**Above-elbow arm with a muscle-controlled hand**

**Who and why**
- Limb clinics order from our catalogue for adults amputated above the elbow, who want to carry a bag and hold a bottle again.
- Each arm is fitted to one wearer, from a scan of the stump. First version: left arm.
- About 200 arms a year. A premium product: fit and reliability come before cost.

**Must fit**
- Reference wearer: stump ends 110 mm above the elbow axis; elbow to wrist 275 mm; wrist 50 mm across.
- The clinic's shoulder harness, fixed through a 7 mm hole.
- Medical adapter, 12 to 24 V, 5.5 x 2.1 mm plug.

**Targets**
- Carries 10 kg, hanging from the straight arm or from the hand of the bent arm with the forearm level.
- Whole arm at most 1.6 kg, without harness.
- Elbow bends from straight to at least 120 degrees and holds at steps of 25 degrees or finer.
- Forearm can be set at least 80 degrees inward and outward; hand can be set at any turn in steps of 20 degrees or finer.
- Hand opens at least 85 mm, closes within 1.2 s and pinches with 60 N.
- 800 grips in a 16-hour day on one charge.
- Forearm and hand come off without tools.

**Safety and environment**
- A twist of the forearm above 10 N m must not reach the stump.
- A dead hand can be forced open with 150 N at the fingertips.
- No movement while the adapter is plugged in.
- IP54. Skin contact to ISO 10993.

**Making**
- We are a small prosthetics firm with a machine shop, a fitting and laminating room and an assembly bench. Local suppliers offer casting, moulding, forming, printing, sheet work, gear cutting, heat treatment, coating and circuit boards.

The designer's answer:

**What 10 kg does to the arm**

A bag's handle lies about 84 mm beyond the wrist, so 359 mm from the elbow. 98 N x 0.359 m is 35 N m; the forearm and hand add 1.7 N m, which makes 37 N m at the elbow. With the arm straight, the bag and the arm's own 14 N pull 112 N off the stump. These two cases size most of the structure.

**Only the hand gets a motor**

A powered elbow that lifts this load at 60 degrees a second needs 37 x 1.05 = 39 W, or more than 5 A from a 7.4 V pack before losses. A motor that lifts only the empty forearm would still need a lock for 37 N m. So the wearer sets the elbow by hand and locks it.

Friction alone cannot hold it. On flanges of 7 mm mean radius, two faces at a coefficient of 0.18 would need about 15 kN of clamping. The elbow gets a positive lock.

**A pin in eight holes**

A 6 mm pin of hardened 420 stainless slides in a hardened guide in the fork's ear, 18 mm from the axis. It carries 37 / 0.018 = 2,050 N. Its tapered tip seats 3.2 mm deep in a 4 mm hardened plate, without play. The load acts about 2 mm from the pin's shoulder, where the tip is 4.77 mm thick: about 390 MPa in bending, against some 1,300 at yield.

The holes are 4.7 mm wide at the mouth and 19 degrees apart, which leaves 1.2 mm between them. At 15 degrees they would touch. Eight holes cover 1 to 134 degrees.

The harness can pull a cord, so a cord draws the pin. A small star turns between two crowns of teeth: one pull unlocks, the next locks. Two disc springs press the ears on bronze flanges with 960 N. The resulting 2.4 N m of drag carries the unlocked forearm.

**A turntable that slips before the stump suffers**

The 7075 fork has a hollow stud that turns in the hub. Four disc springs press a nylon ring and a bronze flange with 1,900 N. At mean radii of 15.9 and 6.7 mm and a coefficient of 0.18, it slips near 8 N m. Detents would give fixed positions but a harder limit, so I keep friction. Nothing ends the travel: a stop pin would pass the twist on to the socket at both ends, and the contacts work at any angle.

A long turn winds the harness's line round the arm, whatever its slack. So the lock's cord ends beside the elbow in a clip that lets go at 20 N; its other half hangs on the harness. The lock's spring asks for 9 N at the end of its stroke, which leaves the rest for friction. The clip sits 52 mm from the arm's axis, where 20 N adds 1 N m to the twist.

**One latch for two couplings**

Elbow and wrist use the same 24 mm spigot, sliding latch plate, spring and button. A screwed coupling would be stiffer but slow to use with one hand. A conical nose pushes the latch aside, so each limb clicks in by itself.

The elbow's spigot is keyed. The wrist's is free to turn: four sprung balls stand in 24 flutes, which gives clicks of 15 degrees. Four balls of 21 N on 50 degree flanks hold about 2 N m before friction.

**A socket that keeps its suction**

Every socket is different, so both shells are sintered in PA12 straight from the wearer's scan. Thermoforming the inner one would mean drawing about 230 mm deep on 80 mm across, with undercut wings and electrode frames.

Without help from the harness, 112 N on a section of 4,570 mm2 needs 24.5 kPa of suction. Sintered nylon is porous, so the 2 mm inner wall is soaked in skin-safe polyurethane and dipped. The 3 mm outer shell carries the load. A bulkhead cups the inner socket's end and takes bending off the four binding posts.

**One motor, five digits**

Separate finger motors would adapt to shapes, but they multiply mass and wiring. The four fingers share one shaft, and a link swings the thumb against them.

A planetary drive alone can be driven backwards, so the motor would draw current for as long as a bag hangs. A single-start worm of module 1 on a 12 mm pitch diameter has a lead angle of 4.8 degrees and holds without current while its greased flanks keep a friction above 0.08, to be tested with a swinging bag.

- Speed: 16,000 rpm / 44 / 32 is 68 degrees a second.
- Torque: the motor's 10.9 mN m at 2.5 A, x 44 x 0.81 x 32 x 0.45, gives 5.6 N m. The rated figure is 2.7 N m.
- Pinch: 5.6 N m over the 70 mm to the middle fingertip is 80 N. The thumb takes its share, so I count on about 70 N.

A tolerance ring between sector and shaft slips at 7 N m, which is about 100 N at the middle fingertip. The worm's axial load then reaches 7 / 0.016 = 440 N, or 540 N with the tightest ring that I let through, at 8.7 N m; a thrust bearing takes it when the fingers are forced open, and the 696 ball bearing when they are forced shut. Half the static rating of so small a ball bearing, the usual axial limit, is only about 300 N, so the worm needs a second thrust bearing at its rear, and that is to be tested. The shaft runs in two 688 bearings in the 7075 side plates.

Fingers are sintered nylon on 3 mm steel cores, because the cores must pass torque to hexagons of 6 and 8.5 mm. Moulded rubber pads give the grip.

**Processes at 200 a year**

Nylon shells are sintered, which needs no tools and allows inner posts, snaps and frames. Apart from the coil springs, metal parts are turned, milled or laser-cut, so most are kept to a profile with holes. Only the grip pads justify a mould. Bearings, gearmotor, electrodes, contacts, disc springs and screws are bought.

**Power and leads**

The 2,000 mAh pack sits in the forearm, above its waist. A grip cycle at the full 2.5 A for 2.1 s takes 1.5 mAh; 800 of them take 1,170 mAh, and 22 mA of standby over 16 hours adds 350 mAh.

Sprung pins on flat rings carry supply and signals through both couplings at any angle. The elbow's 2.4 mm cable runs through the fork's 4.5 mm bore and close to the elbow axis, with a slack bow under the crook cover. A plug in the charge socket cuts every rail.

**Assembly and service**

The worm goes into its case first, then the motor, the shaft with the inner fingers, the side plates, the thumb and the outer fingers. The hand's skin closes over them. The elbow is built on its fork and slides into the forearm, where three screws hold it. The crook cover opens for the power board's plugs and screws; the cradle with the battery slides out once the elbow module is off. The inner socket comes out after four screws, and its posts are sealed again each time.

**Check against the brief**

- 10 kg, straight arm: to be tested, with the suction.
- 10 kg, bent arm: to be tested. The lock holds by calculation, but the turntable's base starts to lift at 1,900 N x 18 mm = 34 N m, below the 37 N m load. Stud and pilot then carry the rest. With the 110 N that bag and forearm pull along the stud, the disc springs must reach 37 / 0.018 + 110 = 2,170 N. They do so before they lie flat, at some 2,600 N, and the stud draws out by less than 0.1 mm. More preload would only push the slip toward 10 N m.
- Mass: to be weighed with glove and gaiter; 1.4 kg is an estimate without them.
- Wearer's sizes, harness and adapter: met, with 275 mm to the wrist, 50 mm across it, a 7 mm hole, a 5.5 x 2.1 mm socket and a 12 to 24 V charger. The stump's room starts 97 mm above the elbow axis.
- Elbow: met without the gaiter, 0 to 135 degrees, 19 degree steps. At full bend the crook clears the socket by only 0.7 mm, so the gaiter must be thin; with it on, the last hole, at 134 degrees, is to be tested. Without that hole the elbow holds only up to 115 degrees, and the crook's trough must be cut deeper.
- Forearm and hand settings: met, any turn of the forearm and 15 degree clicks of the hand. A heavy load held out sideways turns both joints. For 80 degrees the lock's cord needs up to 73 mm of slack, still to be worked out with the harness.
- Opening: met, about 98 mm. Closing: 72 / 68 = 1.1 s at the pack's nominal 7.4 V; to be tested on a nearly empty pack, where the motor runs slower. Below about 6.5 V it takes more than 1.2 s, so the buzzer must call for a charge before that.
- Pinch: about 70 N, to be tested.
- 800 grips: met by calculation, 1,520 of 2,000 mAh, until the pack has lost 24% of its capacity.
- Removal without tools: met, if glove and gaiter roll back by hand. The clip on the lock's cord comes apart at a pull of 20 N. There is no ejector, so the button is held while the limb is drawn off.
- Twist limit: about 8 N m at any turn, to be tested, since it rests on friction. A wound-up cord makes it 9 N m before its clip lets go. The elbow may unlock before that, and its drag carries only the empty forearm; slack and clip are to be tested. With 10 kg on the bent arm the faces press harder and slip at 0.18 x (2,055 N x 18 mm + 2,170 N x 6.7 mm) = 9.3 N m. The cord makes that 10.3: missed, until a slicker ring replaces the nylon one.
- Forcing the hand open: about 100 N at the index, middle or ring fingertip, to be tested. The little finger's tip is nearer the shaft: a ring of 9 N m would need 155 N there, and the one of 7 N m needs 155 x 7 / 9 = 121 N. Such rings scatter, so each is to be tested in its hand: it must pass the motor's 5.6 N m and slip below 9 x 150 / 155 = 8.7 N m.
- Dead while charging: met, by the socket's break contact and a MOSFET that it switches off.
- IP54: missed. Couplings, button, switch panel and electrode windows are sealed, but the boards still need varnish, and the seams of hand and crook and the gaps round the release buttons are open. A glove over hand and wrist, and a gaiter over the elbow and the socket's button, must come with the arm. Both must turn freely at their upper hems, so that forearm and hand can still be set, and the gaiter must let the lock's cord out. They add mass; how well they keep out splashes and dust, and the glove's drag on the fingers, have to be tested.
- ISO 10993: the sealer is chosen for it; the complete socket is to be tested.
- Cost: not costed.
- One more weak spot: if only the thumb is blocked near the closed end, its link carries 5.6 N m / 5.1 mm = 1,100 N. The link's eyes and the small bronze link pins need a test at that load. The pins must first change to hardened steel: 1.05 mm from the core, it bends their 3 mm seats with about 440 MPa, where bronze yields. A fall on the thumb that slips the clutch would raise it to 7 N m / 5.1 mm = 1,370 N, or to 1,710 N with a ring that slips only at 8.7 N m.

The model below has no glove or gaiter. Both must be ready before the first arm is delivered.

design.py (build123d, millimetres) builds the pieces and their assembly, and ends with product, the parts list, where each made piece names the folder of its shop programs. Its other words: bodies: what moves as one, the first standing still; joins: how the copies of a body hold; joints: a tree, each at 0 in the pose drawn; flexible: thin and springy; stops: copies that meet at the end of a range; loops: pins that close a linkage; couples: gears, screws, belts and cables; followers: pushed along until they touch; springs: their two ends; cables: drawn only; order: each copy with the way it comes from, and how far; show: about six seconds of the product at work; stands: false if it is held, hung or bolted down; mounted: what a wall, door or bench holds; pushed: stays until it is moved on; bends: pressed aside as the other moves; carries: the load of its use; yearly: how many are made in a year; spec: the ratings, loads, sizes and flows of such a product; drives: what moves each axis; tools: tool points with their payload. Part 1 of 4:

FILE: design.py
"""Left above-elbow myoelectric prosthesis: winged socket, quick-release turntable, cord-locked elbow, detent wrist, single-grip hand.

Each limb has a frame with X toward its free end and Y toward the outer side of the arm. Z points behind the
upper arm, to the front of the forearm and out of the palm. Round pieces are built about their own Z.
"""
import math
from bisect import bisect
from functools import cache
from itertools import accumulate

from build123d import *


# ---------------------------------------------------------------- skeleton and pose
ELBOW_HEIGHT = 175
UPPER_SLOPE, FLEXION, WRIST_TURN = 42, 115, 35
FULL_FLEXION = 135
FOREARM_LENGTH, WRIST_DROP, WRIST_D = 275, 5, 50
KNUCKLE, THUMB_PIVOT = (62, -10), (50, 27)  # X, Z in the hand
FINGER_PITCH, THUMB_Y = 20, 20
GRIP_RANGE = (-41, 31)  # from 100 mm open until index and middle finger meet the thumb together

# ---------------------------------------------------------------- shop standards
PITCH = {1.6: 0.35, 2: 0.4, 2.5: 0.45, 3: 0.5, 4: 0.7, 5: 0.8}
CLEAR = {1.6: 1.8, 2: 2.4, 2.2: 2.6, 2.5: 2.9, 3: 3.4}
CAP_HEAD, SUNK_HEAD = {1.6: 3, 2: 3.8, 2.5: 4.5}, (6.72, 1.86)  # ISO 4762, and ISO 10642 M3
TAPPER_D, TAPPER_HEAD, TAPPER_PILOT = 2.2, 4.2, 1.7  # ST2.2 screw in nylon
LEAD_IN, PRINT_GAP, DOWEL_SLIP, DOWEL_GRIP = 0.5, 0.3, 2.02, 0.02

# ---------------------------------------------------------------- socket
# Rows: X, half width, Z front, Z back
SOCKET = ((29, 28.2, -28.4, 28.4, 2, 2), (33, 29, -33.5, 30.3, 2, 2), (39, 29.8, -37.3, 31.4, 2, 2), (50, 31, -39.3, 33.5, 2, 2),
          (80, 35, -42, 37.5, 2, 2), (120, 39.5, -45, 41.5, 2, 2), (160, 42.5, -48, 44.5, 2, 2), (200, 44, -48.7, 45, 2.1, 2.1),
          (230, 44.5, -49.5, 46, 2.2, 2.2), (245, 45, -54, 45, 2.3, 2.3), (260, 45.5, -67, 43, 2.4, 2.4), (280, 46, -89, 39.3, 2.5, 2.6),
          (300, 46.5, -105, 38, 2.7, 2.8), (340, 47, -116, 38, 2.9, 3))
# Rows: X, and the room between the two sockets at the sides, in front and behind
SOCKET_GAP = ((95, 6, 16, 8.5), (130, 6, 15.5, 8.5), (175, 3, 14, 8.5), (205, 0.8, 9, 3), (228, 0.5, 4.5, 0.8), (246, 0, 0, 0), (340, 0, 0, 0))
# The inner socket's brim, as X and angle round the section: near wing, armpit, far wing
BRIM = ((286, 90), (284, 68), (281, 46), (282.5, 34), (287, 26), (298, 15), (310, 3), (320, -7.5), (323.5, -16), (322, -23), (316, -30.5),
        (308, -37.5), (296.5, -45), (282, -54), (267, -63), (256.5, -75), (251.5, -93), (252, -116), (259, -145), (272, -180), (284, -200),
        (295, -208), (306, -212), (313, -215), (317, -219), (318, -223), (316.5, -228), (312, -234.5), (305.5, -240.5), (297, -250))
SOCKET_END, SOCKET_WALL, INNER_WALL, INNER_LIP, STUMP_DOME = 332, 3, 2, 4.5, 24
ARMPIT_LIP, HARNESS_HOLE, HARNESS_D, BRIM_BEAD = (-90, 40, 9), (293.5, 135.5), 7, 4.6
SOCKET_SCREWS = ((213, -9), (309, -22.3), (213, 189), (255, 178))  # the last two on the inner side
SOCKET_FLOOR, BULKHEAD, LEAD_NOTCH, DRAIN = 53, (107, 111), (7, 27, 10), (17, 2.5)  # the notch: Y, Z, diameter
POST_D, POST_HEAD, POST_LENGTH, POST_PAD = 5, 10, 4.6, 14  # M4 binding post
ELECTRODE, ELECTRODE_X, ELECTRODE_SEAT, ELECTRODE_FLOAT, MOUNT_RIM, MOUNT_T = (27, 18, 9.5), 163, 3.6, 2, 3, 1
VALVE = (8, 1.5, 11, 4)  # shank and its length, head and its height

# ---------------------------------------------------------------- coupling of elbow and wrist; Z from the mating face inward
COLLAR_X, COLLAR_D, COLLAR_HIGH, FLANGE_HIGH, BAND_HIGH = 20, 56, 5, 4, 9
RING_D, STEP_D, STEP_HIGH, SPIGOT_D, SPIGOT_PLAY = 45, 40, 6.5, 24, 0.08
LATCH_Z, LATCH_T, LATCH_W, LATCH_TRAVEL, LATCH_WINDOW = 16, 1.5, 31, 2.4, 25.4
LATCH_NOSE, TAB_Y, TAB_W, TAB_TOP, RELEASE_Z, RELEASE_D, RELEASE_LONG = 13.8, -19, 8, 27, 23.5, 6, 5.7
RELEASE_THREAD, RELEASE_STUD, RELEASE_SLOT = 3, 4, (1, 0.7)
LATCH_SLOT_W, RING_TOP = LATCH_W + 0.4, LATCH_Z + LATCH_T + 0.2
LATCH_SPRING = dict(wire=0.45, outer=4, active_coils=5, free_length=8.5, fitted_length=6.5)
SPRING_GROOVE_W, SPRING_GROOVE_DEEP = 4.4, 1.4
NOSE_Z, NOSE_TOP, NOSE_D, CATCH_D = 18.7, 22.5, 19, 20.4
CATCH = (LATCH_Z - 0.45, LATCH_Z + LATCH_T + 0.2)
SEAL_Z, SEAL_CORD, SEAL_GROOVE_W, SEAL_GROOVE_D = 9.3, 1.5, 2, 21.4
COVER_SCREW_X, COVER_THREAD, COVER_T, KEY_Y, KEY_PIN, KEY_OUT = 18.3, 6.5, 2.5, 16, (4, 10), 2.5
SPIGOT_BORE, CABLE_BORE = 17, 4.5
COAX_BODY, COAX_SLEEVE, COAX_FACE, COAX_Z, COAX_LONG, COAX_RINGS = 9, 4, 1.5, 25, 10, (0, 1.4, -2.6, 3.8)  # sprung pins on flat rings
HORN_TOP, HORN_BORE = 30, 41.6  # two horns lengthen each ring's seat in its shell
RING_SCREW_Z, RING_SCREW_ANGLES, RING_SCREW_THREAD, RING_SCREW_HEAD_R = 13.5, (215, 325), 7, 24.8  # on the inner side
DETENT_D, DETENT_COUNT, DETENT_BALL, DETENT_R, DETENT_LEAD = 44, 24, 3, 19, (0.9, 2)
PLUNGER, PLUNGER_Z, PLUNGER_END, PLUNGER_TRAVEL, PLUNGER_ANGLES = (5, 9), 3.1, 19.7, 0.8, (60, 120, 240, 300)

# ---------------------------------------------------------------- turntable and elbow
PARTING_X = COLLAR_X + FLANGE_HIGH
BASE_D, BASE_X, PILOT_D, PILOT_END, STUD_D, STUD_PITCH = 36, (19.6, 25), 10, 35.5, 8, 1
FRICTION_T, FRICTION_RING, TURN_BUSH, TURN_FLANGE, PILOT_ROOT = 1, (27, 36.4), (12, 6), (16.6, 1), 0.8
HUB_RECESS_D, HUB_RECESS_Z, HUB_FLOOR_Z = 37, BASE_X[1] + FRICTION_T - PARTING_X, 9
# Two nested pairs of disc springs, each disc pressed from 1.25 to 1 high, give 1900 N: the turntable holds 8 N m, against 3.1 from the arm on its side
# with 0.5 kg in the hand, and its base stays down to 34 N m of bending. More torque than that turns it, which spares the stump
DISC_SPRING, ROUND_NUT = (8.2, 16, 0.9, 1), (14, 6.5)
KEYED_WASHER, PILOT_FLATS = (10.2, 16.6, 2), 8.2
FORK_D, FORK_HALF, EAR_IN, EAR_OUT, EAR_R, SLOT_TOP = 48, 14.5, 7.5, 14, 11, 22
# The pivot's nut presses two disc springs with 960 N, and the ears on the bushes' flanges: 2.4 N m of drag carries the unlocked forearm's 1.7
PIVOT_D, PIVOT_HEAD, PIVOT_SLOT, PIVOT_THREAD = 8, (13, 2.5), (1.5, 1.3), 9
BUSH_D, BUSH_LONG, BUSH_FLANGE, BUSH_CLOSES = 10, 4, (22, 1), 0.03  # pressing closes a bush's bore to its nominal size
FLANGE_LEAD = (1, 0.3)  # width and depth of the bevel that spreads the ears as the link goes into the fork
DRUM_R, LINK_T, PLATE_T, CHANNEL_DEEP, HUB_R = 21.5, 9, 4, 4, 7
LINK_FACE = (LINK_T + PLATE_T) / 2
TAIL = ((0, -21.5), (24, -28), (113, -28), (113, -16), (44, -16), (17, -10), (0, 0))
PLATE_TAIL = ((0, -21.5), (24, -28), (28, -28), (28, -16.5), (12, -16.5), (0, 0))
CHANNEL_FLOOR = ((-26, -4), (0, -4), (21, -15.5), (46, -17), (58, -15.6))
LINK_SCREWS, PLATE_SCREWS, PLATE_DOWELS = ((42, -22), (74, -22), (106, -22)), ((-5, -14), (14, -20.5)), ((4, -16), (23, -22))
# 10 kg in the level hand is 37 N m, or 2050 N on the lock pin: 390 MPa in its hardened tip, 240 MPa between its steel guide and the ear
LOCK_R, LOCK_ANGLE, LOCK_D, LOCK_STEP, LOCK_COUNT, LOCK_LOBE = 18, 45, 6, 19, 8, 6.6
LOCK_MOUTH, LOCK_TAPER, LOCK_ENGAGED, LOCK_SHOULDER = 4.7, 5, 3.2, 0.4  # the ground tip seats in a taper, without play
GUIDE_D, GUIDE_ENDS, GUIDE_FLANGE_D = 8.5, (6.8, 16), 10
LOCK_ANGLES = tuple(180 + LOCK_ANGLE - FLEXION + LOCK_STEP * (k - 1) for k in range(LOCK_COUNT))
LOCK_STEM, STAR_Y, LOCK_PIN_END, CORD_D, CORD_HOLE, KNOT_HOLE = 3, 16.5, 26, 1, (1.2, 3), 1.8
STAR, STAR_LUGS, STAR_CLIP = (3.1, 6.2, 9.4, 1), (3, 18), (2.3, 6, 0.6)  # bore, hub, over the lugs, thickness; count, degrees; DIN 6799
# The alternator: each pull of the cord turns the star by a sixth, so that it comes down in turn on a tooth (unlocked) and in a slot (locked)
CROWN, CROWN_SLOPE, CROWN_SLOT, CROWN_CATCH, CROWN_TIP = (6.6, 10), 0.045, (-14, 12), 72, (-20, 6.5)  # mm a degree; degrees; a pushing tooth's angle and height
LOCK_HELD, STAR_FREE, LOCK_TRAVEL = 3.8, (5.5, 5.9), 7.2
LOCK_SPRING = dict(wire=0.55, outer=5.5, active_coils=9, free_length=20, fitted_length=15)
STOP_R, STOP_ANGLE, STOP_D, STOP_LONG, STOP_OUT, STOP_DEEP, PLATE_DOWEL_D = 17, 35, 5, 12, 1, 3.8, 4

# ---------------------------------------------------------------- elbow housing
BARREL_R, BARREL_HALF, BARREL_FULL, BARREL_GAP = 23, 26, 2.8, 0.8
NECK = ((0, 12, -12, 26.3, 2, 2), (6, 16.5, -17.5, 26.6, 2, 2), (12, 21, -23, 27, 2, 2), (19.4, 27.4, -27.4, 27.4, 2, 2))
HOUSING_SLOT, HOUSING_SCREWS, HOUSING_SEAT = (64, 266), ((12, 22.3), (15.5, -21)), 7.5
LOCK_BOSS, SPRING_BOSS, EYELET = (13.4, 28), (9.4, 37), (1.6, 4, 2.3, 6, 1.2)  # diameter and end; bore, shank, flange; on the inner side
CHEEK_SEAM = (15.5, 0.6)  # radius; width and depth
CORD_END = (35.5, -38, -35.5)

# ---------------------------------------------------------------- forearm
FOREARM = ((-8, 26.5, -24.8, 14, 2.6, 5), (0, 29, -30.2, 17, 2.5, 5), (10, 31, -34.6, 21, 2.4, 5), (22, 32, -36.8, 24, 2.3, 5),
           (50, 32.5, -38.8, 27, 2.2, 4.5), (75, 32, -39.6, 26.5, 2.1, 3.4), (95, 31, -38.7, 25, 2, 2.6), (120, 29, -37.2, 23.3, 2, 2.1),
           (140, 27, -34.5, 20.3, 2, 2), (170, 24.5, -29.8, 18.8, 2, 2), (190, 23.6, -28.7, 18.2, 2, 2), (230, 24.4, -29.2, 19.4, 2, 2),
           (266, 25.1, -30.1, 20.1, 2, 2))
FOREARM_WALL, CROOK_WALL, CROOK_START, CROOK_SEAM = 2.5, 2, 9.5, ((9.5, -5), (112, 22))
CROOK_TOP, CROOK_LEAN = ((0, 6), (22, 11.6), (45, 16.4), (60, 19), (76, 21.4), (100, 26), (120, 29)), 6  # the inner rim lies lower
LIP = ((9.5, -6.3), (5, -6.8), (1, -9.6), (-0.4, -14), (0.5, -21), (1, -30), (1, -45))
# Rows: X along the upper arm, radius. The trough is round, so that it clears the socket at every setting of the turntable
SCOOP = ((9, 22.5), (19, 29), (28, 30), (33, 34.6), (39, 38.1), (50, 40), (80, 42.7), (120, 45.7))
DECK_Z, CROOK_SCREWS, CROOK_MOUTH, KEEL_START = -15.5, ((50, 18.5), (50, -18.5)), (14, 27.8), 35
LINK_SEAT, LINK_SCREW_FLANGE, LINK_SCREW_LONG = 10.5, 9.4, 16
BATTERY, BATTERY_X, FOAM_T, CRADLE_T, CRADLE_POST, CRADLE_NOSE = (68, 34, 17), 130, 1, 2, 3, 10
BARB, BARB_X = (12, 1.1), 122  # width and reach
POWER_BOARD, POWER_X, POWER_HOLES = (32, 46, 1.6), 75, (24, 24)
PANEL_NUT = (10, 2)  # across flats, high
POWER_PLUGS = {"pack": (4.6, 0), "switch": (4, 18.5), "charge": (9.5, -19), "elbow": (-11.7, 0), "wrist": (11.8, 0)}
PANEL_PARTS, PANEL_Y, PANEL_THREAD = (187, 207), -22.3, (8, 1)  # charge socket and main switch on the inner side
PANEL, PANEL_WINDOW, PANEL_SEAT, PANEL_SCREW_PITCH, GASKET_T, GASKET_SQUEEZED = (58, 21), (36, 15), -18.5, 47, 1, 0.7

# ---------------------------------------------------------------- hand skin
# Rows: X, then Y, Z of twelve points round the section, from the middle of the back over the thumb's side
PALM = ((3.4, *(24.5 * f(math.radians(a)) for a in range(-90, 270, 30) for f in (math.cos, math.sin))),
        (11, 0, -26, 14, -22.5, 25, -13.5, 29.5, 0, 26, 14, 15.5, 24.5, 2, 26, -12, 21.5, -24.5, 12.5, -29, -1, -25.3, -15, -14.3, -25.3),
        (24, 0, -26, 17, -23, 29.5, -14.5, 35, 0, 31.5, 17, 21, 30.5, 5, 29, -11, 22, -27, 12, -34, -2, -29.5, -17, -17.3, -25),
        (38, 0, -24.2, 20, -22.8, 34.5, -16, 39.5, 0, 36.6, 20.4, 24.9, 37.6, 8, 32, -9, 23, -29, 13, -39.3, -3, -36.3, -19.8, -19.5, -24.5),
        (50, 0, -23.6, 22, -23.2, 38.5, -18, 41.8, -1, 37, 21.3, 24.8, 39.4, 8, 33, -8, 24, -30, 13, -42, -4, -39.8, -21.2, -21.5, -24.8),
        (78, 0, -23.6, 22, -23.4, 39.8, -19.3, 42.4, -2, 36.5, 21.3, 24.5, 39.2, 8, 33, -8, 24, -30, 11, -42.5, -5, -40.8, -22, -21.5, -25))
# Tendons and creases: X and angle at the faded end, X and angle at the knuckles, width in degrees, height
RIDGES = ((8, 27, 58, 3, 6, -0.9), (24, 35, 57, 15, 6, 1.2), (14, -10, 58, -24, 7, 1.2), (26, -58, 60, -48, 7, 0.9),
          (26, -80, 60, -77, 7, 1), (26, -100, 60, -103, 7, 1), (26, -122, 60, -132, 7, 0.9))
HAND_WALL, PALM_WALL, HOOD_WALL, PALM_LAP = 2.2, 1.6, 1.2, 3
HAND_MOUTH = ((63, -30), (62.6, -21), (60.5, -9), (59, 4), (55.3, 17), (48, 30), (39.7, 37.5), (31, 44))
PALM_DOME, PALM_DOME_AT = (34.5, 90, 42), (30, 0, 2)
BACK_PANEL = ((56, -90), (55, -72), (52.5, -53), (48, -42), (42, -33), (32, -26), (21, -21), (14, -25), (11, -42), (9, -64), (7.2, -90),
              (9, -116), (11, -136), (15, -148), (23, -152), (33, -152), (44, -149), (53, -145), (56.5, -134), (56.3, -112))
BUTTON_SEAM = (13.5, 12, 0.8)  # X of its centre, radius, width and depth
BUTTON_X, BUTTON_D, BUTTON_TOP, BUTTON_SEAT, BEZEL = 16.5, 13, -26.6, -22.6, (8, 10.5, 0.5)
BUTTON_GAP, SWITCH_TRAVEL, BUTTON_CUSHION, CUSHION_SQUEEZE = 0.4, 0.25, (5.6, 11.2, 3), 0.75
SHELL_SCREWS, SHELL_SEAT, LUG_T, PANEL_FOOT = ((30, -6), (44, -6)), 28.5, 2.5, (45, 50)  # on the little finger's side

# Digits. Rows from the pivot to the start of the tip: X, Z, half width, half thickness
INDEX = ((0, 0, 8.6, 9), (14, 0.6, 8.8, 8.5), (29, 2.4, 8.7, 7.8), (40, 5.8, 8.2, 7.6), (49.5, 11.3, 7.6, 6.5), (55.5, 17.2, 7.1, 5.9), (59.5, 21.5, 6.6, 5.4))
MIDDLE = ((0, 0, 8.6, 9), (15, -0.2, 8.9, 8.6), (31, 1.4, 8.8, 8), (43, 4.6, 8.4, 7.7), (52.7, 10.9, 7.8, 6.6), (58.2, 17.7, 7.3, 6), (61.6, 22.6, 6.8, 5.5))
LITTLE = ((0, 0, 8.6, 9), (13, 1.3, 8.4, 8.2), (26, 4.3, 8, 7.3), (35, 8, 7.5, 6.8), (42, 13.4, 7, 6), (46, 18, 6.5, 5.5), (48.7, 21.7, 6, 5))
THUMB = ((0, 0, 9, 9), (6.5, 4.6, 9.7, 10.3), (15.5, 12.5, 9.6, 9.4), (23, 17.9, 9.8, 9.2), (31.5, 22.4, 9.2, 7.9), (37.5, 25.4, 7.9, 6.5))
DIGIT_FULL, FINGER_TIP, THUMB_TIP = 2.6, 5.5, 9
FINGER_PAD, THUMB_PAD = (15, 0.58), (10.5, -0.3)  # where it starts along the digit; its seat as a share of the half thickness
INLAY, INLAY_WINDOW, INLAY_SINK, NAIL = (14.5, 6.2, 1), (10.5, 3), 1.2, (12, 8.5, 1.1)
TENDON_GROOVE, TENDON_W = (0.8, 0.7), 4.4

# ---------------------------------------------------------------- hand drive
MODULE, TEETH, WORM_D, PRESSURE, BACKLASH, WORM_TILT = 1, 32, 12, 20, 0.04, 17
LEAD, CENTRES = math.pi * MODULE, (MODULE * TEETH + WORM_D) / 2
SECTOR_W, SECTOR_TEETH, SECTOR_HUB, THROAT_R, THROAT_LEAN = 10, range(-4, 5), 9.7, 8, 5
CLUTCH = (13.5, 15, 8)  # tolerance ring: groove, bore, width
GRIP_STOP_R, GRIP_STOP_PIN, GRIP_STOP_LOBE, GRIP_BUFFER, SET_SCREW = 12, (3, 20), 4, (5, 5), (2.5, 3)
WORM_HALF, WORM_HUB_D, WORM_HUB_END, WORM_NOSE_END, SET_SCREW_Z = 4.5, 8.6, -10.5, 11.5, -8
BEARING_618, BEARING_696, BEARING_688, THRUST = (4, 9, 2.5, 5.2), (6, 15, 5, 8.9), (8, 16, 5, 10.6), (4, 10, 4)  # bore, outside, width, inner ring
WORM_SHIM, SEAT_SPARE = (12.5, 14.9, 0.5), 0.3  # the shim is chosen to leave the worm 0.02 to 0.05 of end float
CASE_REAR, CASE_FRONT, CASE_HALF, CASE_R, CASE_TOP, CASE_NOSE_D = -16, 3, 17, 9.5, 3.5, 12
CHAMBER_D, CHAMBER_END, THRUST_SEAT_D, SECTOR_SLOT_D, SECTOR_SLOT_W = 14.4, 5.7, 10.2, 35, 11
CASE_SCREWS, CASE_DOWELS, CASE_END_SCREWS = ((6, -9.3), (6, -3.7)), ((6, -13.7), (6, 0.7)), ((-0.2, 12.3), (-0.2, -12.3))
MOTOR_PLATE_T, MOTOR_D, MOTOR_LONG, GEARHEAD_LONG, MOTOR_BOSS, MOTOR_SHAFT, MOTOR_PCD = 3, 16, 43, 17.5, (7, 1.2), (3, 13), 13
SIDE_T, FOOT_X, FOOT_HALF, FOOT_SCREW_Z, LUG_R, THUMB_EAR_R, BOARD_SEAT = 6, 8, 7.2, 4.6, 9.7, 6, -14.6
SIDE_Y, PLATE_FACE = CASE_HALF + SIDE_T / 2, CASE_HALF + SIDE_T
SIDE_BOTTOM = ((FOOT_X, FOOT_HALF), (FOOT_X, -FOOT_HALF), (16, -FOOT_HALF), (24, BOARD_SEAT), (56, BOARD_SEAT), (61, -10), (61, 7))
ULNAR_TOP, RADIAL_TOP = ((57, 9.5), (44, 6), (20, FOOT_HALF)), ((57.5, 14), (55.8, 27), (44.2, 27), (41, 14), (32, FOOT_HALF))
SIDE_WINDOW = ((21, 1), (37, 1), 5)
PLUG_FLANGE, PLUG_PILOT_D, PLUG_DISH, MOTOR_POCKET = (49, 3.3), 46, (34, -0.3), (-7, 17.5, 4.8)  # the pocket: X, diameter, floor
SHAFT_HEX, END_HEX, SHAFT_END, SHAFT_COLLAR_D, HEX_GRIP = 8.5, 6, 36.5, 11, 0.02
CROSS_PIN_D, CROSS_PIN_Y, CROSS_PIN_ANGLE = 2, 34, 60
CORE_T, CORE_HUB, CORE_WAIST, CORE_TIP = 3, 7, (10, 3.4), (32, 2.2)
CRANK, LEVER, LINK_W, THUMB_LINK_T, LINK_EYE, THUMB_PIN = (9.5, 80), (17.5, 245), 7.2, 1.5, 4, (5, 16)
LINK_PIN_HEAD, LINK_PIN_SHOULDER, LINK_PIN_PRESS = (5.5, 1), 2, 3
THUMB_CORE_Y, THUMB_BLADE, THUMB_SCREW_ANGLE = 23.4, (30, 41), 190
CONTROLLER = ((10, -7), (24, -7), (24, -22.7), (44, -22.7), (44, 22.7), (24, 22.7), (24, 7), (10, 7))
CONTROLLER_T, CONTROLLER_HOLES, SWITCH = 1.6, ((40.5, SIDE_Y), (40.5, -SIDE_Y)), (4.2, 3.2, 1.8, 0.7)
WRIST_PLUG, MOTOR_PLUG = (28.3, -12), (28.3, 13.2)


# ---------------------------------------------------------------- frames
def limb(slope):
    return Pos(0, 0, ELBOW_HEIGHT) * Rot(0, 0, 180) * Rot(0, -slope, 0)


def polar(radius, angle, centre=(0, 0)):
    return centre[0] + radius * math.cos(math.radians(angle)), centre[1] + radius * math.sin(math.radians(angle))


def facing(origin, way):
    """A place whose Z points that way."""
    return Plane(origin, z_dir=way).location


def flat(x, y, z, turn=0):
    """The place of a plate whose own X, Y are a limb's X, Z; its thickness runs from y toward -Y."""
    return Pos(x, y, z) * Rot(90, 0, 0) * Rot(0, 0, turn)


X, Y, Z = Vector(1, 0, 0), Vector(0, 1, 0), Vector(0, 0, 1)
UPPER, FORE = limb(UPPER_SLOPE), limb(UPPER_SLOPE + FLEXION - 180)
HAND = FORE * Pos(FOREARM_LENGTH, 0, -WRIST_DROP) * Rot(WRIST_TURN, 0, 0)
Z_TO_X = Rot(0, 90, 0)
ELBOW_COUPLING, WRIST_COUPLING = Pos(PARTING_X, 0, 0) * Z_TO_X, Pos(FOREARM_LENGTH, 0, -WRIST_DROP) * Rot(0, -90, 0)
WORM_AT = polar(CENTRES, 90 + WORM_TILT, KNUCKLE)
WORM_PLACE = Pos(WORM_AT[0], 0, WORM_AT[1]) * Rot(0, 90 - WORM_TILT, 0)  # Z along the worm, X toward the sector
LOCK_AT, STOP_AT = polar(LOCK_R, LOCK_ANGLE), polar(STOP_R, STOP_ANGLE)
CRANK_AT, LEVER_AT = polar(*CRANK, KNUCKLE), polar(*LEVER, THUMB_PIVOT)
LINK_LENGTH = math.dist(CRANK_AT, LEVER_AT)
INDEX_Y, MIDDLE_Y, RING_Y, LITTLE_Y = (FINGER_PITCH * k for k in (1.5, 0.5, -0.5, -1.5))


# ---------------------------------------------------------------- sculpted surfaces
@cache
def blend(rows, x):
    """The row at x, on curves that pass through the rows and never overshoot them."""
    k = min(max(bisect([row[0] for row in rows], x) - 1, 0), len(rows) - 2)
    step = rows[k + 1][0] - rows[k][0]
    t = (x - rows[k][0]) / step

    def slope(i, c):
        p, q = ((rows[j + 1][c] - rows[j][c]) / (rows[j + 1][0] - rows[j][0]) for j in (max(i - 1, 0), min(i, len(rows) - 2)))
        return 2 * p * q / (p + q) if p * q > 0 else 0

    return [(1 + 2 * t) * (1 - t) ** 2 * rows[k][c] + t * t * (3 - 2 * t) * rows[k + 1][c]
            + step * t * (1 - t) * ((1 - t) * slope(k, c) - t * slope(k + 1, c)) for c in range(1, len(rows[0]))]


def oval(x, angle, half, low, high, full_low, full_high):
    c, s = polar(1, angle)
    full = full_high if s > 0 else full_low
    r = (abs(c) ** full + abs(s) ** full) ** (-1 / full)
    return Vector(x, half * r * c, (low + high) / 2 + (high - low) / 2 * r * s)


def through(rows):
    """A surface: it gives the point at x along a limb and at an angle round it."""
    return lambda x, angle: oval(x, angle, *blend(rows, x))


socket_surface, forearm_surface = through(SOCKET), through(FOREARM)


def stump_surface(x, angle):
    half, low, high, *full = blend(SOCKET, x)
    side, front, back = blend(SOCKET_GAP, x)
    return oval(x, angle, half - side, low + front, high - back, *full)


def palm_surface(x, angle):
    row = blend(PALM, x)
    k, t = divmod((angle + 90) / 30, 1)
    weights = (-t * (1 - t) ** 2 / 2, 1 - 2.5 * t * t + 1.5 * t ** 3, t / 2 + 2 * t * t - 1.5 * t ** 3, -t * t * (1 - t) / 2)
    return Vector(x, *(sum(w * row[2 * ((int(k) + i - 1) % 12) + c] for i, w in enumerate(weights)) for c in (0, 1)))


def ridged_palm_surface(x, angle):
    rise = 0
    for x0, angle0, x1, angle1, width, height in RIDGES:
        along = (x - x0) / (x1 - x0)
        fade, off = min(max(2.5 * along, 0), 1), (angle - angle0 - (angle1 - angle0) * along + 180) % 360 - 180
        rise += height * fade * fade * (3 - 2 * fade) * math.exp(-(off / width) ** 2)
    return inside(palm_surface, x, angle, -rise)


def normal(surface, x, angle):
    return (surface(x, angle + 0.5) - surface(x, angle - 0.5)).cross(surface(x + 0.5, angle) - surface(x - 0.5, angle)).normalized()


def inside(surface, x, angle, inset):
    """The point of the same section that lies a wall's thickness inside the surface."""
    if not inset:
        return surface(x, angle)
    n = normal(surface, x, angle)
    return surface(x, angle) - Vector(0, n.Y, n.Z) * (inset / max(n.Y ** 2 + n.Z ** 2, 0.5))


def on(surface, x, angle, inset=0):
    """A place on a surface, with Z outward and X along the limb."""
    n = normal(surface, x, angle)
    return Plane(surface(x, angle) - n * inset, x_dir=X - n * n.X, z_dir=n).location


def loop(points):
    return Edge.make_spline(points, periodic=True, parameters=list(range(len(points) + 1)))


@cache
def skin(surface, start, end, inset=0, step=10, count=28, dome=0):
    """The solid inside a surface, lofted through even sections; dome closes its start over that length."""
    fine = [start + dome + (end - start - dome) * k / 120 for k in range(121)]
    edges = [[surface(x, a) for a in (0, 90, 270)] for x in fine]
    run = [0, *accumulate(math.hypot(q[0].X - p[0].X, 2 * max(math.hypot(b.Y - a.Y, b.Z - a.Z) for a, b in zip(p, q))) for p, q in zip(edges, edges[1:]))]
    last = max(round(run[-1] / step), 4)
    stations = [(start + dome * (1 - math.sin(math.radians(a))), math.cos(math.radians(a))) for a in (82, 62, 41, 20) if dome]
    for k in range(last + 1):
        i = min(bisect(run, run[-1] * k / last) - 1, len(fine) - 2)
        stations.append((fine[i] + (fine[i + 1] - fine[i]) * (run[-1] * k / last - run[i]) / (run[i + 1] - run[i]), 1))
    sections = []
    for x, share in stations:
        points = [inside(surface, x, 187 + 360 * k / count, inset) for k in range(count)]
        middle = sum(points, Vector()) / count
        sections.append(Wire([loop([middle + (p - middle) * share for p in points])]))
    return Solid.make_loft(sections)


def rim_points(surface, rim, shift):
    """The points of a closed rim, moved sideways by shift at each angle, with the surface's normal at each."""
    places = [(surface(*p), normal(surface, *p)) for p in rim]
    return [(p + (places[(k + 1) % len(rim)][0] - places[k - 1][0]).cross(n).normalized() * shift(rim[k][1]), n) for k, (p, n) in enumerate(places)]


def rim_curve(points, out):
    run = [0, *accumulate((b - a).length for (a, _), (b, _) in zip(points, points[1:] + points[:1]))]
    return Edge.make_spline([p + n * out for p, n in points], periodic=True, parameters=run)


def trimmed(shell, surface, rim, shift, depth=9):
    """A shell cut square to its wall along a closed rim: the larger and the smaller part."""
    points = rim_points(surface, rim, shift)
    parts = shell.solid().split(Face.make_surface_from_curves(rim_curve(points, 3), rim_curve(points, -depth)), keep=Keep.ALL)
    return sorted(parts, key=lambda part: -part.volume)[:2]


# ---------------------------------------------------------------- plain features
def rod(d, start, way, length):
    return Solid.make_cylinder(d / 2, length, Plane(start, z_dir=way))


def block(x, y, z):
    return Solid.make_box(x[1] - x[0], y[1] - y[0], z[1] - z[0], Plane((x[0], y[0], z[0])))


def tapped(d, start, way, depth):
    """A blind thread, with its core hole two and a half pitches deeper."""
    return rod(d, start, way, depth) + rod(d - PITCH[d], start, way, depth + 2.5 * PITCH[d])


def counterbored(d, seat, way, through=20, back=30):
    """Room for a screw whose head bears at seat and whose shank points that way."""
    head = CAP_HEAD.get(d, TAPPER_HEAD) + 0.5
    return rod(CLEAR[d], seat, way, through) + rod(head, seat, -Vector(way), back)


def turned(profile):
    """The solid of revolution about Z of a profile of radius, Z."""
    with BuildPart() as body:
        with BuildSketch(Plane.XZ):
            Polygon(*profile, align=None)
        revolve(axis=Axis.Z)
    return body.part


def across(sketch, y0, y1):
    """A sketch of a limb's X, Z drawn through from y0 to y1."""
    with BuildPart() as body:
        extrude(flat(0, y1, 0) * sketch, amount=y1 - y0, dir=-Y)
    return body.part


def outline(curve, *corners):
    """A face bounded by a smooth curve and closed through straight corners."""
    with BuildSketch() as face:
        with BuildLine():
            Spline(*curve)
            Polyline(curve[-1], *corners, curve[0])
        make_face()
    return face.sketch


def polygon(*corners):
    """A face through these corners that looks up."""
    turn = sum(a[0] * b[1] - a[1] * b[0] for a, b in zip(corners, corners[1:] + corners[:1]))
    return Face(Wire.make_polygon(corners if turn > 0 else corners[::-1]))


def sharp(sketch, *near):
    """The corners of a sketch that lie nearest to these points."""
    return [min(sketch.vertices(), key=lambda v: math.dist((v.X, v.Y), p)) for p in near]


def annulus(bore, outside):
    with BuildSketch() as ring:
        Circle(outside / 2)
        Circle(bore / 2, mode=Mode.SUBTRACT)
    return ring.sketch


def washer(bore, outside, thickness):
    with BuildPart() as ring:
        extrude(annulus(bore, outside), amount=thickness)
    return ring.part


def arc_slot(radius, start, end, width):
    with BuildSketch() as slot:
        SlotArc(Edge.make_circle(radius, start_angle=start, end_angle=end), width)
    return slot.sketch


# ================================================================ socket
INNER_INSET = SOCKET_WALL + PRINT_GAP
ELECTRODE_PLACES = [on(stump_surface, ELECTRODE_X, angle, INNER_INSET) for angle in (-90, 90)]
SOCKET_SCREW_PLACES = [on(socket_surface, *at, 0.3) for at in SOCKET_SCREWS]
POST_SEAT = INNER_INSET + INNER_WALL - 0.5
VALVE_PLACE = facing((SOCKET_GAP[0][0] + 0.7, 0, (stump_surface(SOCKET_GAP[0][0], 90).Z + stump_surface(SOCKET_GAP[0][0], -90).Z) / 2), -X)


def inner_lip(angle):
    """How far the inner socket stands beyond the outer; most under the arm."""
    middle, width, more = ARMPIT_LIP
    return INNER_LIP + more * math.exp(-((angle - middle) / width) ** 2)


def make_outer_socket():
    start, end = SOCKET[0][0], SOCKET_END
    release, (notch_y, notch_z, notch_d) = (PARTING_X + RELEASE_Z, 0, 0), LEAD_NOTCH
    with BuildPart() as socket:
        add(skin(socket_surface, start, end, step=7))
        with BuildPart(mode=Mode.SUBTRACT):
            add(skin(socket_surface, SOCKET_FLOOR, end + 2, SOCKET_WALL, step=7))
            add(rod(22, Vector(release) - Y * 22.7, -Y, 15), mode=Mode.SUBTRACT)
            # A bulkhead cups the inner socket's end, and takes the arm's bending off the posts
            add(block(BULKHEAD, (-60, 60), (-60, 60)), mode=Mode.SUBTRACT)
        add(trimmed(socket.part, socket_surface, BRIM, lambda angle: -inner_lip(angle))[0], mode=Mode.REPLACE)
        add(skin(stump_surface, SOCKET_GAP[0][0] - 0.2, 160, INNER_INSET - 0.2, dome=STUMP_DOME + 0.2), mode=Mode.SUBTRACT)
        add([rod(notch_d, (BULKHEAD[0], side * notch_y, side * notch_z), X, BULKHEAD[1] - BULKHEAD[0]) for side in (1, -1)], mode=Mode.SUBTRACT)
        for room in ring_seat():
            add(ELBOW_COUPLING * room, mode=Mode.SUBTRACT)
        # Finger dish round the release button, and a drain from the latch's floor
        add(facing(release, -Y) * turned(((0, 15), (3.4, 15), (3.4, 24.7), (5.5, 24.7), (10.5, 33), (0, 33))), mode=Mode.SUBTRACT)
        add(ELBOW_COUPLING * rod(DRAIN[1], (0, -15, DRAIN[0]), -Y, 20), mode=Mode.SUBTRACT)
        for place in SOCKET_SCREW_PLACES:
            add(place * (rod(POST_D + 0.1, (0, 0, 0), -Z, 5) + rod(8.2, (0, 0, 0), Z, 3)), mode=Mode.SUBTRACT)
        add(on(socket_surface, *HARNESS_HOLE) * rod(HARNESS_D + 2, (0, 0, 3), -Z, 10), mode=Mode.SUBTRACT)
    return socket.part


def electrode_outline(grow):
    with BuildSketch() as face:
        RectangleRounded(ELECTRODE[0] + 2 * grow, ELECTRODE[1] + 2 * grow, 5 + grow)
    return face.sketch


def brim_bead(count=96):
    """The rolled edge of the inner socket, in two halves."""
    points = rim_points(socket_surface, BRIM, lambda angle: -BRIM_BEAD / 2)
    path, outside = rim_curve(points, -INNER_INSET - INNER_WALL / 2), rim_curve(points, 10)
    frames = [(path @ (k / count), path % (k / count), outside @ (k / count)) for k in range(count + 1)]
    sections = [Wire.make_circle(BRIM_BEAD / 2, Plane(p, x_dir=along.cross(out - p).cross(along), z_dir=along)) for p, along, out in frames]
    return [Solid.make_loft(sections[:count // 2 + 1]), Solid.make_loft(sections[count // 2:])]


def make_inner_socket():
    start, end = SOCKET_GAP[0][0], SOCKET_END
    with BuildPart() as socket:
        add(skin(stump_surface, start, end, INNER_INSET, dome=STUMP_DOME))
        # Frames for the electrodes over biceps and triceps, and pads that fill the gap under the two lower posts
        for place in ELECTRODE_PLACES:
            extrude(place * Pos(0, 0, ELECTRODE_SEAT) * electrode_outline(ELECTRODE_FLOAT + MOUNT_RIM), amount=-12)
        with BuildPart():
            add([place * rod(POST_PAD, (0, 0, 0), -Z, 7) for place in SOCKET_SCREW_PLACES[::2]])
            add(skin(socket_surface, 195, 230, INNER_INSET + 0.1, step=7), mode=Mode.INTERSECT)
        add(skin(stump_surface, start + INNER_WALL, end + 2, INNER_INSET + INNER_WALL, dome=STUMP_DOME - INNER_WALL), mode=Mode.SUBTRACT)
        add(trimmed(socket.part, socket_surface, BRIM, lambda angle: -BRIM_BEAD / 2)[0], mode=Mode.REPLACE)
        add(brim_bead())
        for place in ELECTRODE_PLACES:
            extrude(place * electrode_outline(ELECTRODE_FLOAT), amount=9, both=True, mode=Mode.SUBTRACT)
        add(VALVE_PLACE * (rod(VALVE[0] + 0.1, (0, 0, 0), -Z, 8) + rod(VALVE[2] + 0.5, (0, 0, 0), Z, 3)), mode=Mode.SUBTRACT)
        for place in SOCKET_SCREW_PLACES:
            add(place * (rod(POST_D + 0.1, (0, 0, 0), -Z, 8) + rod(POST_HEAD + 0.5, (0, 0, -POST_SEAT), -Z, 3)), mode=Mode.SUBTRACT)
        add(on(socket_surface, *HARNESS_HOLE) * rod(HARNESS_D, (0, 0, 0), -Z, 10), mode=Mode.SUBTRACT)
    return socket.part


def mount_sketch():
    return electrode_outline(ELECTRODE_FLOAT + MOUNT_RIM) - electrode_outline(0)


def make_electrode_mount():
    """It closes the window against sweat, and lets the electrode ride on the muscle."""
    with BuildPart() as mount:
        extrude(mount_sketch(), amount=MOUNT_T)
    return mount.part


# ================================================================ couplings
def ring_outside(band_d, band_high):
    return ((band_d / 2 - 0.4, 0), (band_d / 2, 0.4), (band_d / 2, band_high), (RING_D / 2, band_high),
            (RING_D / 2, HORN_TOP - LEAD_IN), (RING_D / 2 - LEAD_IN, HORN_TOP))


def ring_inside(recess_d):
    return ((recess_d / 2 + LEAD_IN, 0), (recess_d / 2, LEAD_IN), (recess_d / 2, RECESS_DEEP), (SPIGOT_D / 2 + 0.4, RECESS_DEEP),
            (SPIGOT_D / 2, RECESS_DEEP + 0.9), (SPIGOT_D / 2, RING_TOP))


RECESS_DEEP, KEY_Z = STEP_HIGH + 0.3, STEP_HIGH - KEY_OUT
HORN_INSIDE = ((HORN_BORE / 2, HORN_TOP), (HORN_BORE / 2, RING_TOP))
RING_SCREW_PLACES = [facing((0, 0, RING_SCREW_Z), polar(1, angle)) for angle in RING_SCREW_ANGLES]
SPIGOT_R, STEP_R = (SPIGOT_D - SPIGOT_PLAY) / 2, (STEP_D - SPIGOT_PLAY) / 2
SPIGOT = ((NOSE_D / 2, NOSE_TOP), (SPIGOT_R, NOSE_Z), (SPIGOT_R, STEP_HIGH), (STEP_R - LEAD_IN, STEP_HIGH), (STEP_R, STEP_HIGH - LEAD_IN))
SPIGOT_GROOVES = ((CATCH_D, *CATCH), (SEAL_GROOVE_D, SEAL_Z - SEAL_GROOVE_W / 2, SEAL_Z + SEAL_GROOVE_W / 2))  # root and flanks, for latch and O-ring


def groove(root, z0, z1):
    return turned(((root / 2, z0), (root / 2 + 3, z0), (root / 2 + 3, z1), (root / 2, z1)))


def coupling_ring(band_d, band_high, keyed):
    with BuildPart() as ring:
        add(turned(ring_outside(band_d, band_high) + HORN_INSIDE + ring_inside(STEP_D if keyed else DETENT_D)[::-1]))
        with BuildSketch(Plane.XY.offset(LATCH_Z)):
            Rectangle(LATCH_SLOT_W, 2 * RING_D)
        extrude(amount=HORN_TOP, mode=Mode.SUBTRACT)
        add(block((-SPRING_GROOVE_W / 2, SPRING_GROOVE_W / 2), (0, RING_D), (LATCH_Z - SPRING_GROOVE_DEEP, RING_TOP)), mode=Mode.SUBTRACT)
        add([tapped(2.5, (side * COVER_SCREW_X, 0, RING_TOP), -Z, COVER_THREAD) for side in (1, -1)], mode=Mode.SUBTRACT)
        add([place * tapped(3, (0, 0, RING_D / 2), -Z, RING_SCREW_THREAD) for place in RING_SCREW_PLACES], mode=Mode.SUBTRACT)
        if keyed:
            add(rod(KEY_PIN[0] - DOWEL_GRIP, (0, -KEY_Y, KEY_Z), Z, KEY_PIN[1]), mode=Mode.SUBTRACT)
    return ring.part


def make_socket_ring():
    return coupling_ring(COLLAR_D, COLLAR_HIGH, keyed=True)


def make_wrist_receiver():
    return coupling_ring(WRIST_D, BAND_HIGH, keyed=False)


def ring_seat():
    """What a shell leaves free for its ring, which is bonded in and held by two countersunk screws."""
    rim = SUNK_HEAD[0] / 2 + 0.5
    screw_room = turned(((0, 20), (1.65, 20), (1.65, RING_SCREW_HEAD_R - SUNK_HEAD[1] + 0.15), (rim, RING_SCREW_HEAD_R + 0.5), (rim, 45), (0, 45)))
    return [rod(RING_D + PRINT_GAP, (0, 0, 0), Z, HORN_TOP + 1), *(place * screw_room for place in RING_SCREW_PLACES)]


DETENT_OUT, DETENT_HIGH = DETENT_D / 2 + 0.02, RECESS_DEEP
DETENT_INSIDE = ((STEP_D / 2 + DETENT_LEAD[0], 0), (STEP_D / 2, DETENT_LEAD[1]), (STEP_D / 2, DETENT_HIGH))
DETENT_OUTSIDE = ((DETENT_OUT - 0.4, DETENT_HIGH), (DETENT_OUT, DETENT_HIGH - 0.6), (DETENT_OUT, 0))


def make_detent_ring():
    """Four balls of 21 N each stand in its flutes on flanks of 50 degrees: the hand clicks round in steps of 15 degrees, and holds 2.3 N m."""
    with BuildPart() as ring:
        add(turned(DETENT_INSIDE + DETENT_OUTSIDE))
        with PolarLocations(DETENT_R, DETENT_COUNT):
            Hole(DETENT_BALL / 2)
    return ring.part


LATCH_BEND = 1.5 * LATCH_T
BEND_Y, BEND_Z = TAB_Y + LATCH_BEND, LATCH_Z + LATCH_T + LATCH_BEND
LATCH_OUTLINE = ((-6, LATCH_NOSE), (-LATCH_W / 2, 8), (-LATCH_W / 2, -11), (-9, BEND_Y + 0.5), (-TAB_W / 2, BEND_Y + 0.5), (-TAB_W / 2, BEND_Y),
                 (TAB_W / 2, BEND_Y), (TAB_W / 2, BEND_Y + 0.5), (9, BEND_Y + 0.5), (LATCH_W / 2, -11), (LATCH_W / 2, 8), (6, LATCH_NOSE))


def latch_sketch():
    with BuildSketch() as plate:
        add(polygon(*LATCH_OUTLINE))
        with Locations((0, -LATCH_TRAVEL)):
            Circle(LATCH_WINDOW / 2, mode=Mode.SUBTRACT)
    return plate.sketch


def make_latch_plate():
    with BuildPart() as plate:
        extrude(Pos(0, 0, LATCH_Z) * latch_sketch(), amount=LATCH_T)
        with BuildSketch(Plane.YZ):
            with Locations((BEND_Y, BEND_Z)):
                Circle(LATCH_BEND + LATCH_T)
                Circle(LATCH_BEND, mode=Mode.SUBTRACT)
                Rectangle(4 * LATCH_T, 4 * LATCH_T, align=Align.MAX, mode=Mode.INTERSECT)
            with Locations((TAB_Y, TAB_TOP)):
                Rectangle(LATCH_T, TAB_TOP - BEND_Z, align=Align.MAX)
        extrude(amount=TAB_W / 2, both=True)
        add(rod(2.5, (0, TAB_Y + 1, RELEASE_Z), -Y, 4), mode=Mode.SUBTRACT)
    return plate.part

def make_latch_cover():
    spring_end, spring_z = LATCH_NOSE + LATCH_SPRING["fitted_length"], LATCH_Z + LATCH_T / 2
    with BuildPart() as cover:
        add(turned(((12.7, RING_TOP), (22.2, RING_TOP), (22.2, RING_TOP + COVER_T), (14.5, RING_TOP + COVER_T), (14.5, COAX_Z + 2), (6.5, COAX_Z + 2),
                    (6.5, COAX_Z + 8), (COAX_BODY / 2 + 0.1, COAX_Z + 8), (COAX_BODY / 2 + 0.1, COAX_Z), (12.7, COAX_Z))))
        with BuildSketch():  # room for the ring's horns
            add(annulus(HORN_BORE - 2 * PRINT_GAP, 2 * RING_D))
            Rectangle(LATCH_SLOT_W - 2 * PRINT_GAP, 2 * RING_D, mode=Mode.SUBTRACT)
        extrude(amount=HORN_TOP, mode=Mode.SUBTRACT)
        # The latch's tab stops at both ends of its window
        add(block((-TAB_W / 2, TAB_W / 2), (TAB_Y + LATCH_TRAVEL, -13.5), (RING_TOP, RELEASE_Z - 2)))
        add(block((-TAB_W / 2 - 0.4, TAB_W / 2 + 0.4), (TAB_Y - LATCH_T, TAB_Y + LATCH_TRAVEL), (0, TAB_TOP)), mode=Mode.SUBTRACT)
        add(block((-TAB_W / 2 - 0.4, TAB_W / 2 + 0.4), (TAB_Y, -13.7), (0, BEND_Z)), mode=Mode.SUBTRACT)
        # Tunnel and seat of the spring
        add(rod(SPRING_GROOVE_W, (0, 13, spring_z), Y, spring_end - 13), mode=Mode.SUBTRACT)
        add(block((-2, 2), (spring_end, 22), (LATCH_Z - SPRING_GROOVE_DEEP + 0.2, RING_TOP + 1)))
        add([counterbored(2.5, (side * COVER_SCREW_X, 0, RING_TOP + COVER_T), -Z) for side in (1, -1)], mode=Mode.SUBTRACT)
    return cover.part


RELEASE_PROFILE = ((RELEASE_D / 2 - 0.8, RELEASE_LONG), (RELEASE_D / 2, RELEASE_LONG - 0.8), (RELEASE_D / 2, 0))


def make_release_button():
    """It stands out less than the latch catches, so a knock with something flat frees nothing."""
    wide, deep = RELEASE_SLOT
    with BuildPart() as button:
        add(turned(((0, RELEASE_LONG), *RELEASE_PROFILE, (0, 0))))
        add(tapped(2.5, (0, 0, 0), Z, RELEASE_THREAD), mode=Mode.SUBTRACT)
        add(block((-RELEASE_D, RELEASE_D), (-wide / 2, wide / 2), (RELEASE_LONG - deep, RELEASE_LONG)), mode=Mode.SUBTRACT)
    return button.part


def coil(spring):
    return washer(spring["outer"] - 2 * spring["wire"], spring["outer"], spring["fitted_length"])


def make_latch_spring():
    return coil(LATCH_SPRING)


# ================================================================ turntable
HUB_OUTSIDE = (*SPIGOT, (STEP_R, 0), (COLLAR_D / 2 - 0.4, 0), (COLLAR_D / 2, -0.4), (COLLAR_D / 2, 1 - FLANGE_HIGH), (COLLAR_D / 2 - 1, -FLANGE_HIGH))
HUB_RECESS = ((HUB_RECESS_D / 2 + LEAD_IN, -FLANGE_HIGH), (HUB_RECESS_D / 2, LEAD_IN - FLANGE_HIGH), (HUB_RECESS_D / 2, HUB_RECESS_Z))
KEY_SLOT_W, KEY_SLOT_DEEP = KEY_PIN[0] + 0.1, KEY_OUT + 0.5


def key_slot():
    """Open to the step's edge, so that the key sets the angle and the spigot alone the centre."""
    with BuildSketch() as slot:
        SlotCenterPoint((0, -STEP_D / 2), (0, 0.5 - KEY_Y), KEY_SLOT_W)
    return slot.sketch


def make_turntable_hub():
    with BuildPart() as hub:
        add(turned((*HUB_OUTSIDE, *HUB_RECESS, (TURN_BUSH[0] / 2, HUB_RECESS_Z), (TURN_BUSH[0] / 2, HUB_FLOOR_Z), (SPIGOT_BORE / 2, HUB_FLOOR_Z), (SPIGOT_BORE / 2, NOSE_TOP))))
        add([groove(*g) for g in SPIGOT_GROOVES], mode=Mode.SUBTRACT)
        extrude(Pos(0, 0, STEP_HIGH) * key_slot(), amount=KEY_SLOT_DEEP, dir=-Z, mode=Mode.SUBTRACT)
    return hub.part


def make_friction_ring():
    return washer(*FRICTION_RING, FRICTION_T)


def bush_profile(size, flange):
    """The outside of a flanged bush, from its nose; it is 0.04 tight in its seat."""
    (d, long), (rim, thick) = size, flange
    r = d / 2 + 0.02
    return (r - 0.4, long), (r, long - 0.4), (r, 0), (rim / 2, 0), (rim / 2, -thick)


def flange_bevel(flange, lead):
    """The bevel round a flange's outer face, from the rim inward."""
    (rim, thick), (wide, deep) = flange, lead
    return (rim / 2, deep - thick), (rim / 2 - wide, -thick)


def flanged_bush(size, flange, shaft, lead=None):
    bore = shaft / 2 + BUSH_CLOSES / 2
    *outside, corner = bush_profile(size, flange)
    return turned((*outside, *(flange_bevel(flange, lead) if lead else [corner]), (bore, -flange[1]), (bore, size[1])))


def make_turntable_bush():
    """It carries the fork's pilot, and its flange is the second friction face."""
    return flanged_bush(TURN_BUSH, TURN_FLANGE, PILOT_D)


def keyed_washer_sketch():
    bore, outside, _ = KEYED_WASHER
    with BuildSketch() as ring:
        Circle(outside / 2)
        with BuildSketch(mode=Mode.SUBTRACT):
            Circle(bore / 2)
            Rectangle(outside, PILOT_FLATS + 0.2, mode=Mode.INTERSECT)
    return ring.sketch


def make_keyed_washer():
    """It turns with the fork's flats, so that the friction never unwinds the nut."""
    with BuildPart() as ring:
        extrude(keyed_washer_sketch(), amount=KEYED_WASHER[2])
    return ring.part


# ================================================================ elbow
STUD_END, PILOT_R, STUD_RELIEF = PARTING_X + NOSE_TOP, PILOT_D / 2 - 0.02, (6.7, PILOT_END, PILOT_END + 2)
FORK_PROFILE = ((STUD_D / 2 - 0.7, STUD_END), (STUD_D / 2, STUD_END - 0.7), (STUD_D / 2, PILOT_END), (PILOT_R - LEAD_IN, PILOT_END),
                (PILOT_R, PILOT_END - LEAD_IN), (PILOT_R, BASE_X[1]), (BASE_D / 2, BASE_X[1]), (BASE_D / 2, BASE_X[0]), (FORK_D / 2, BASE_X[0]),
                (FORK_D / 2, -EAR_R))
FLATS_X = PARTING_X + HUB_FLOOR_Z + 0.5


def ear_sketch(grow=0, lobe=False):
    """An ear of the fork in the upper arm's X, Z; the inner one has a lobe round the lock's guide."""
    with BuildSketch() as ear:
        Circle(EAR_R + grow)
        with Locations((BASE_X[0] + grow, 0)):
            Rectangle(BASE_X[0] + grow - 10, 2 * (FORK_HALF + grow), align=(Align.MAX, Align.CENTER))
        (x, z), wide = polar(EAR_R + grow, 109), FORK_HALF + grow
        add(polygon((x, z), (10, wide), (10, -wide), (x, -z)))
        if lobe:
            r, slope = LOCK_LOBE + grow, LOCK_ANGLE + math.degrees(math.acos((EAR_R - LOCK_LOBE) / LOCK_R))
            with Locations(LOCK_AT):
                Circle(r)
            add(polygon((0, 0), polar(EAR_R + grow, slope), polar(r, slope, LOCK_AT), LOCK_AT, (LOCK_AT[0], LOCK_AT[1] + r), (BASE_X[0] + grow, LOCK_AT[1] + r), (BASE_X[0] + grow, 0)))
    return ear.sketch


def make_fork():
    """Z runs up the arm from the elbow's axis."""
    with BuildPart() as fork:
        add(turned((*FORK_PROFILE, (CABLE_BORE / 2, -EAR_R), (CABLE_BORE / 2, STUD_END))))
        fillet([e for e in fork.edges().filter_by(GeomType.CIRCLE) if abs(e.radius - PILOT_R) < 0.01 and e.arc_center.Z < BASE_X[1] + 0.01], PILOT_ROOT)
        add(groove(*STUD_RELIEF), mode=Mode.SUBTRACT)
        with BuildPart(mode=Mode.SUBTRACT):
            add(block((-FORK_D, FORK_D), (-FORK_D, FORK_D), (-FORK_D, BASE_X[0])))
            add(Z_TO_X.inverse() * across(ear_sketch(), 0, EAR_OUT), mode=Mode.SUBTRACT)
            add(Z_TO_X.inverse() * across(ear_sketch(lobe=True), -EAR_OUT, 0), mode=Mode.SUBTRACT)
        add(block((-FORK_D, FORK_D), (-EAR_IN, EAR_IN), (-FORK_D, SLOT_TOP)), mode=Mode.SUBTRACT)
        add(rod(PIVOT_D, (0, -FORK_D, 0), Y, 2 * FORK_D), mode=Mode.SUBTRACT)
        add(rod(GUIDE_D, (-LOCK_AT[1], 0, LOCK_AT[0]), -Y, EAR_OUT), mode=Mode.SUBTRACT)
        add(rod(STOP_D - DOWEL_GRIP, (-STOP_AT[1], 0, STOP_AT[0]), Y, EAR_OUT), mode=Mode.SUBTRACT)
        with Locations(Rot(0, 0, 0), Rot(0, 0, 180)):
            add(block((-PILOT_D, PILOT_D), (PILOT_FLATS / 2, PILOT_D), (FLATS_X, PILOT_END)), mode=Mode.SUBTRACT)
    return fork.part


def drum_sketch(tail):
    with BuildSketch() as drum:
        Circle(DRUM_R)
        add(polygon(*tail))
        fillet([v for v in drum.vertices() if v.X > 10 and abs(math.hypot(v.X, v.Y) - DRUM_R) < 0.01], 4.5)
        fillet([v for v in drum.vertices() if abs(v.X - tail[2][0]) < 0.01], 2.5)
    return drum.sketch


def channel_sketch():
    """The cable's way past the hub and along the tail."""
    with BuildSketch() as channel:
        add(polygon(*CHANNEL_FLOOR, (CHANNEL_FLOOR[-1][0], 28), (CHANNEL_FLOOR[0][0], 28)))
        Circle(HUB_R, mode=Mode.SUBTRACT)
        fillet([v for v in channel.vertices() if abs(math.hypot(v.X, v.Y) - HUB_R) < 0.01 and v.Y < 0], 3.5)
    return channel.sketch


STOP_GROOVE_W, STOP_EASE = STOP_D + 0.4, math.degrees(0.2 / STOP_R)
STOP_GROOVE = (180 + STOP_ANGLE - FULL_FLEXION + STOP_EASE, 180 + STOP_ANGLE - STOP_EASE)


def make_forearm_link():
    with BuildPart() as link:
        extrude(drum_sketch(TAIL), amount=LINK_T)
        extrude(Pos(0, 0, LINK_T) * channel_sketch(), amount=-CHANNEL_DEEP, mode=Mode.SUBTRACT)
        extrude(arc_slot(STOP_R, *STOP_GROOVE, STOP_GROOVE_W), amount=STOP_DEEP, dir=Z, mode=Mode.SUBTRACT)
        Hole(BUSH_D / 2)
        with Locations(*PLATE_DOWELS):
            Hole(PLATE_DOWEL_D / 2)
        with Locations(*LINK_SCREWS):
            Hole(4 / 2)
        with Locations(*PLATE_SCREWS):
            Hole(3 / 2)
    return link.part


COUNTERSINK_D = 6.9


def taper_r(deep):
    """The radius of a lock hole, and of the pin's tip, so far under the plate's face."""
    return LOCK_MOUTH / 2 - deep * math.tan(math.radians(LOCK_TAPER))
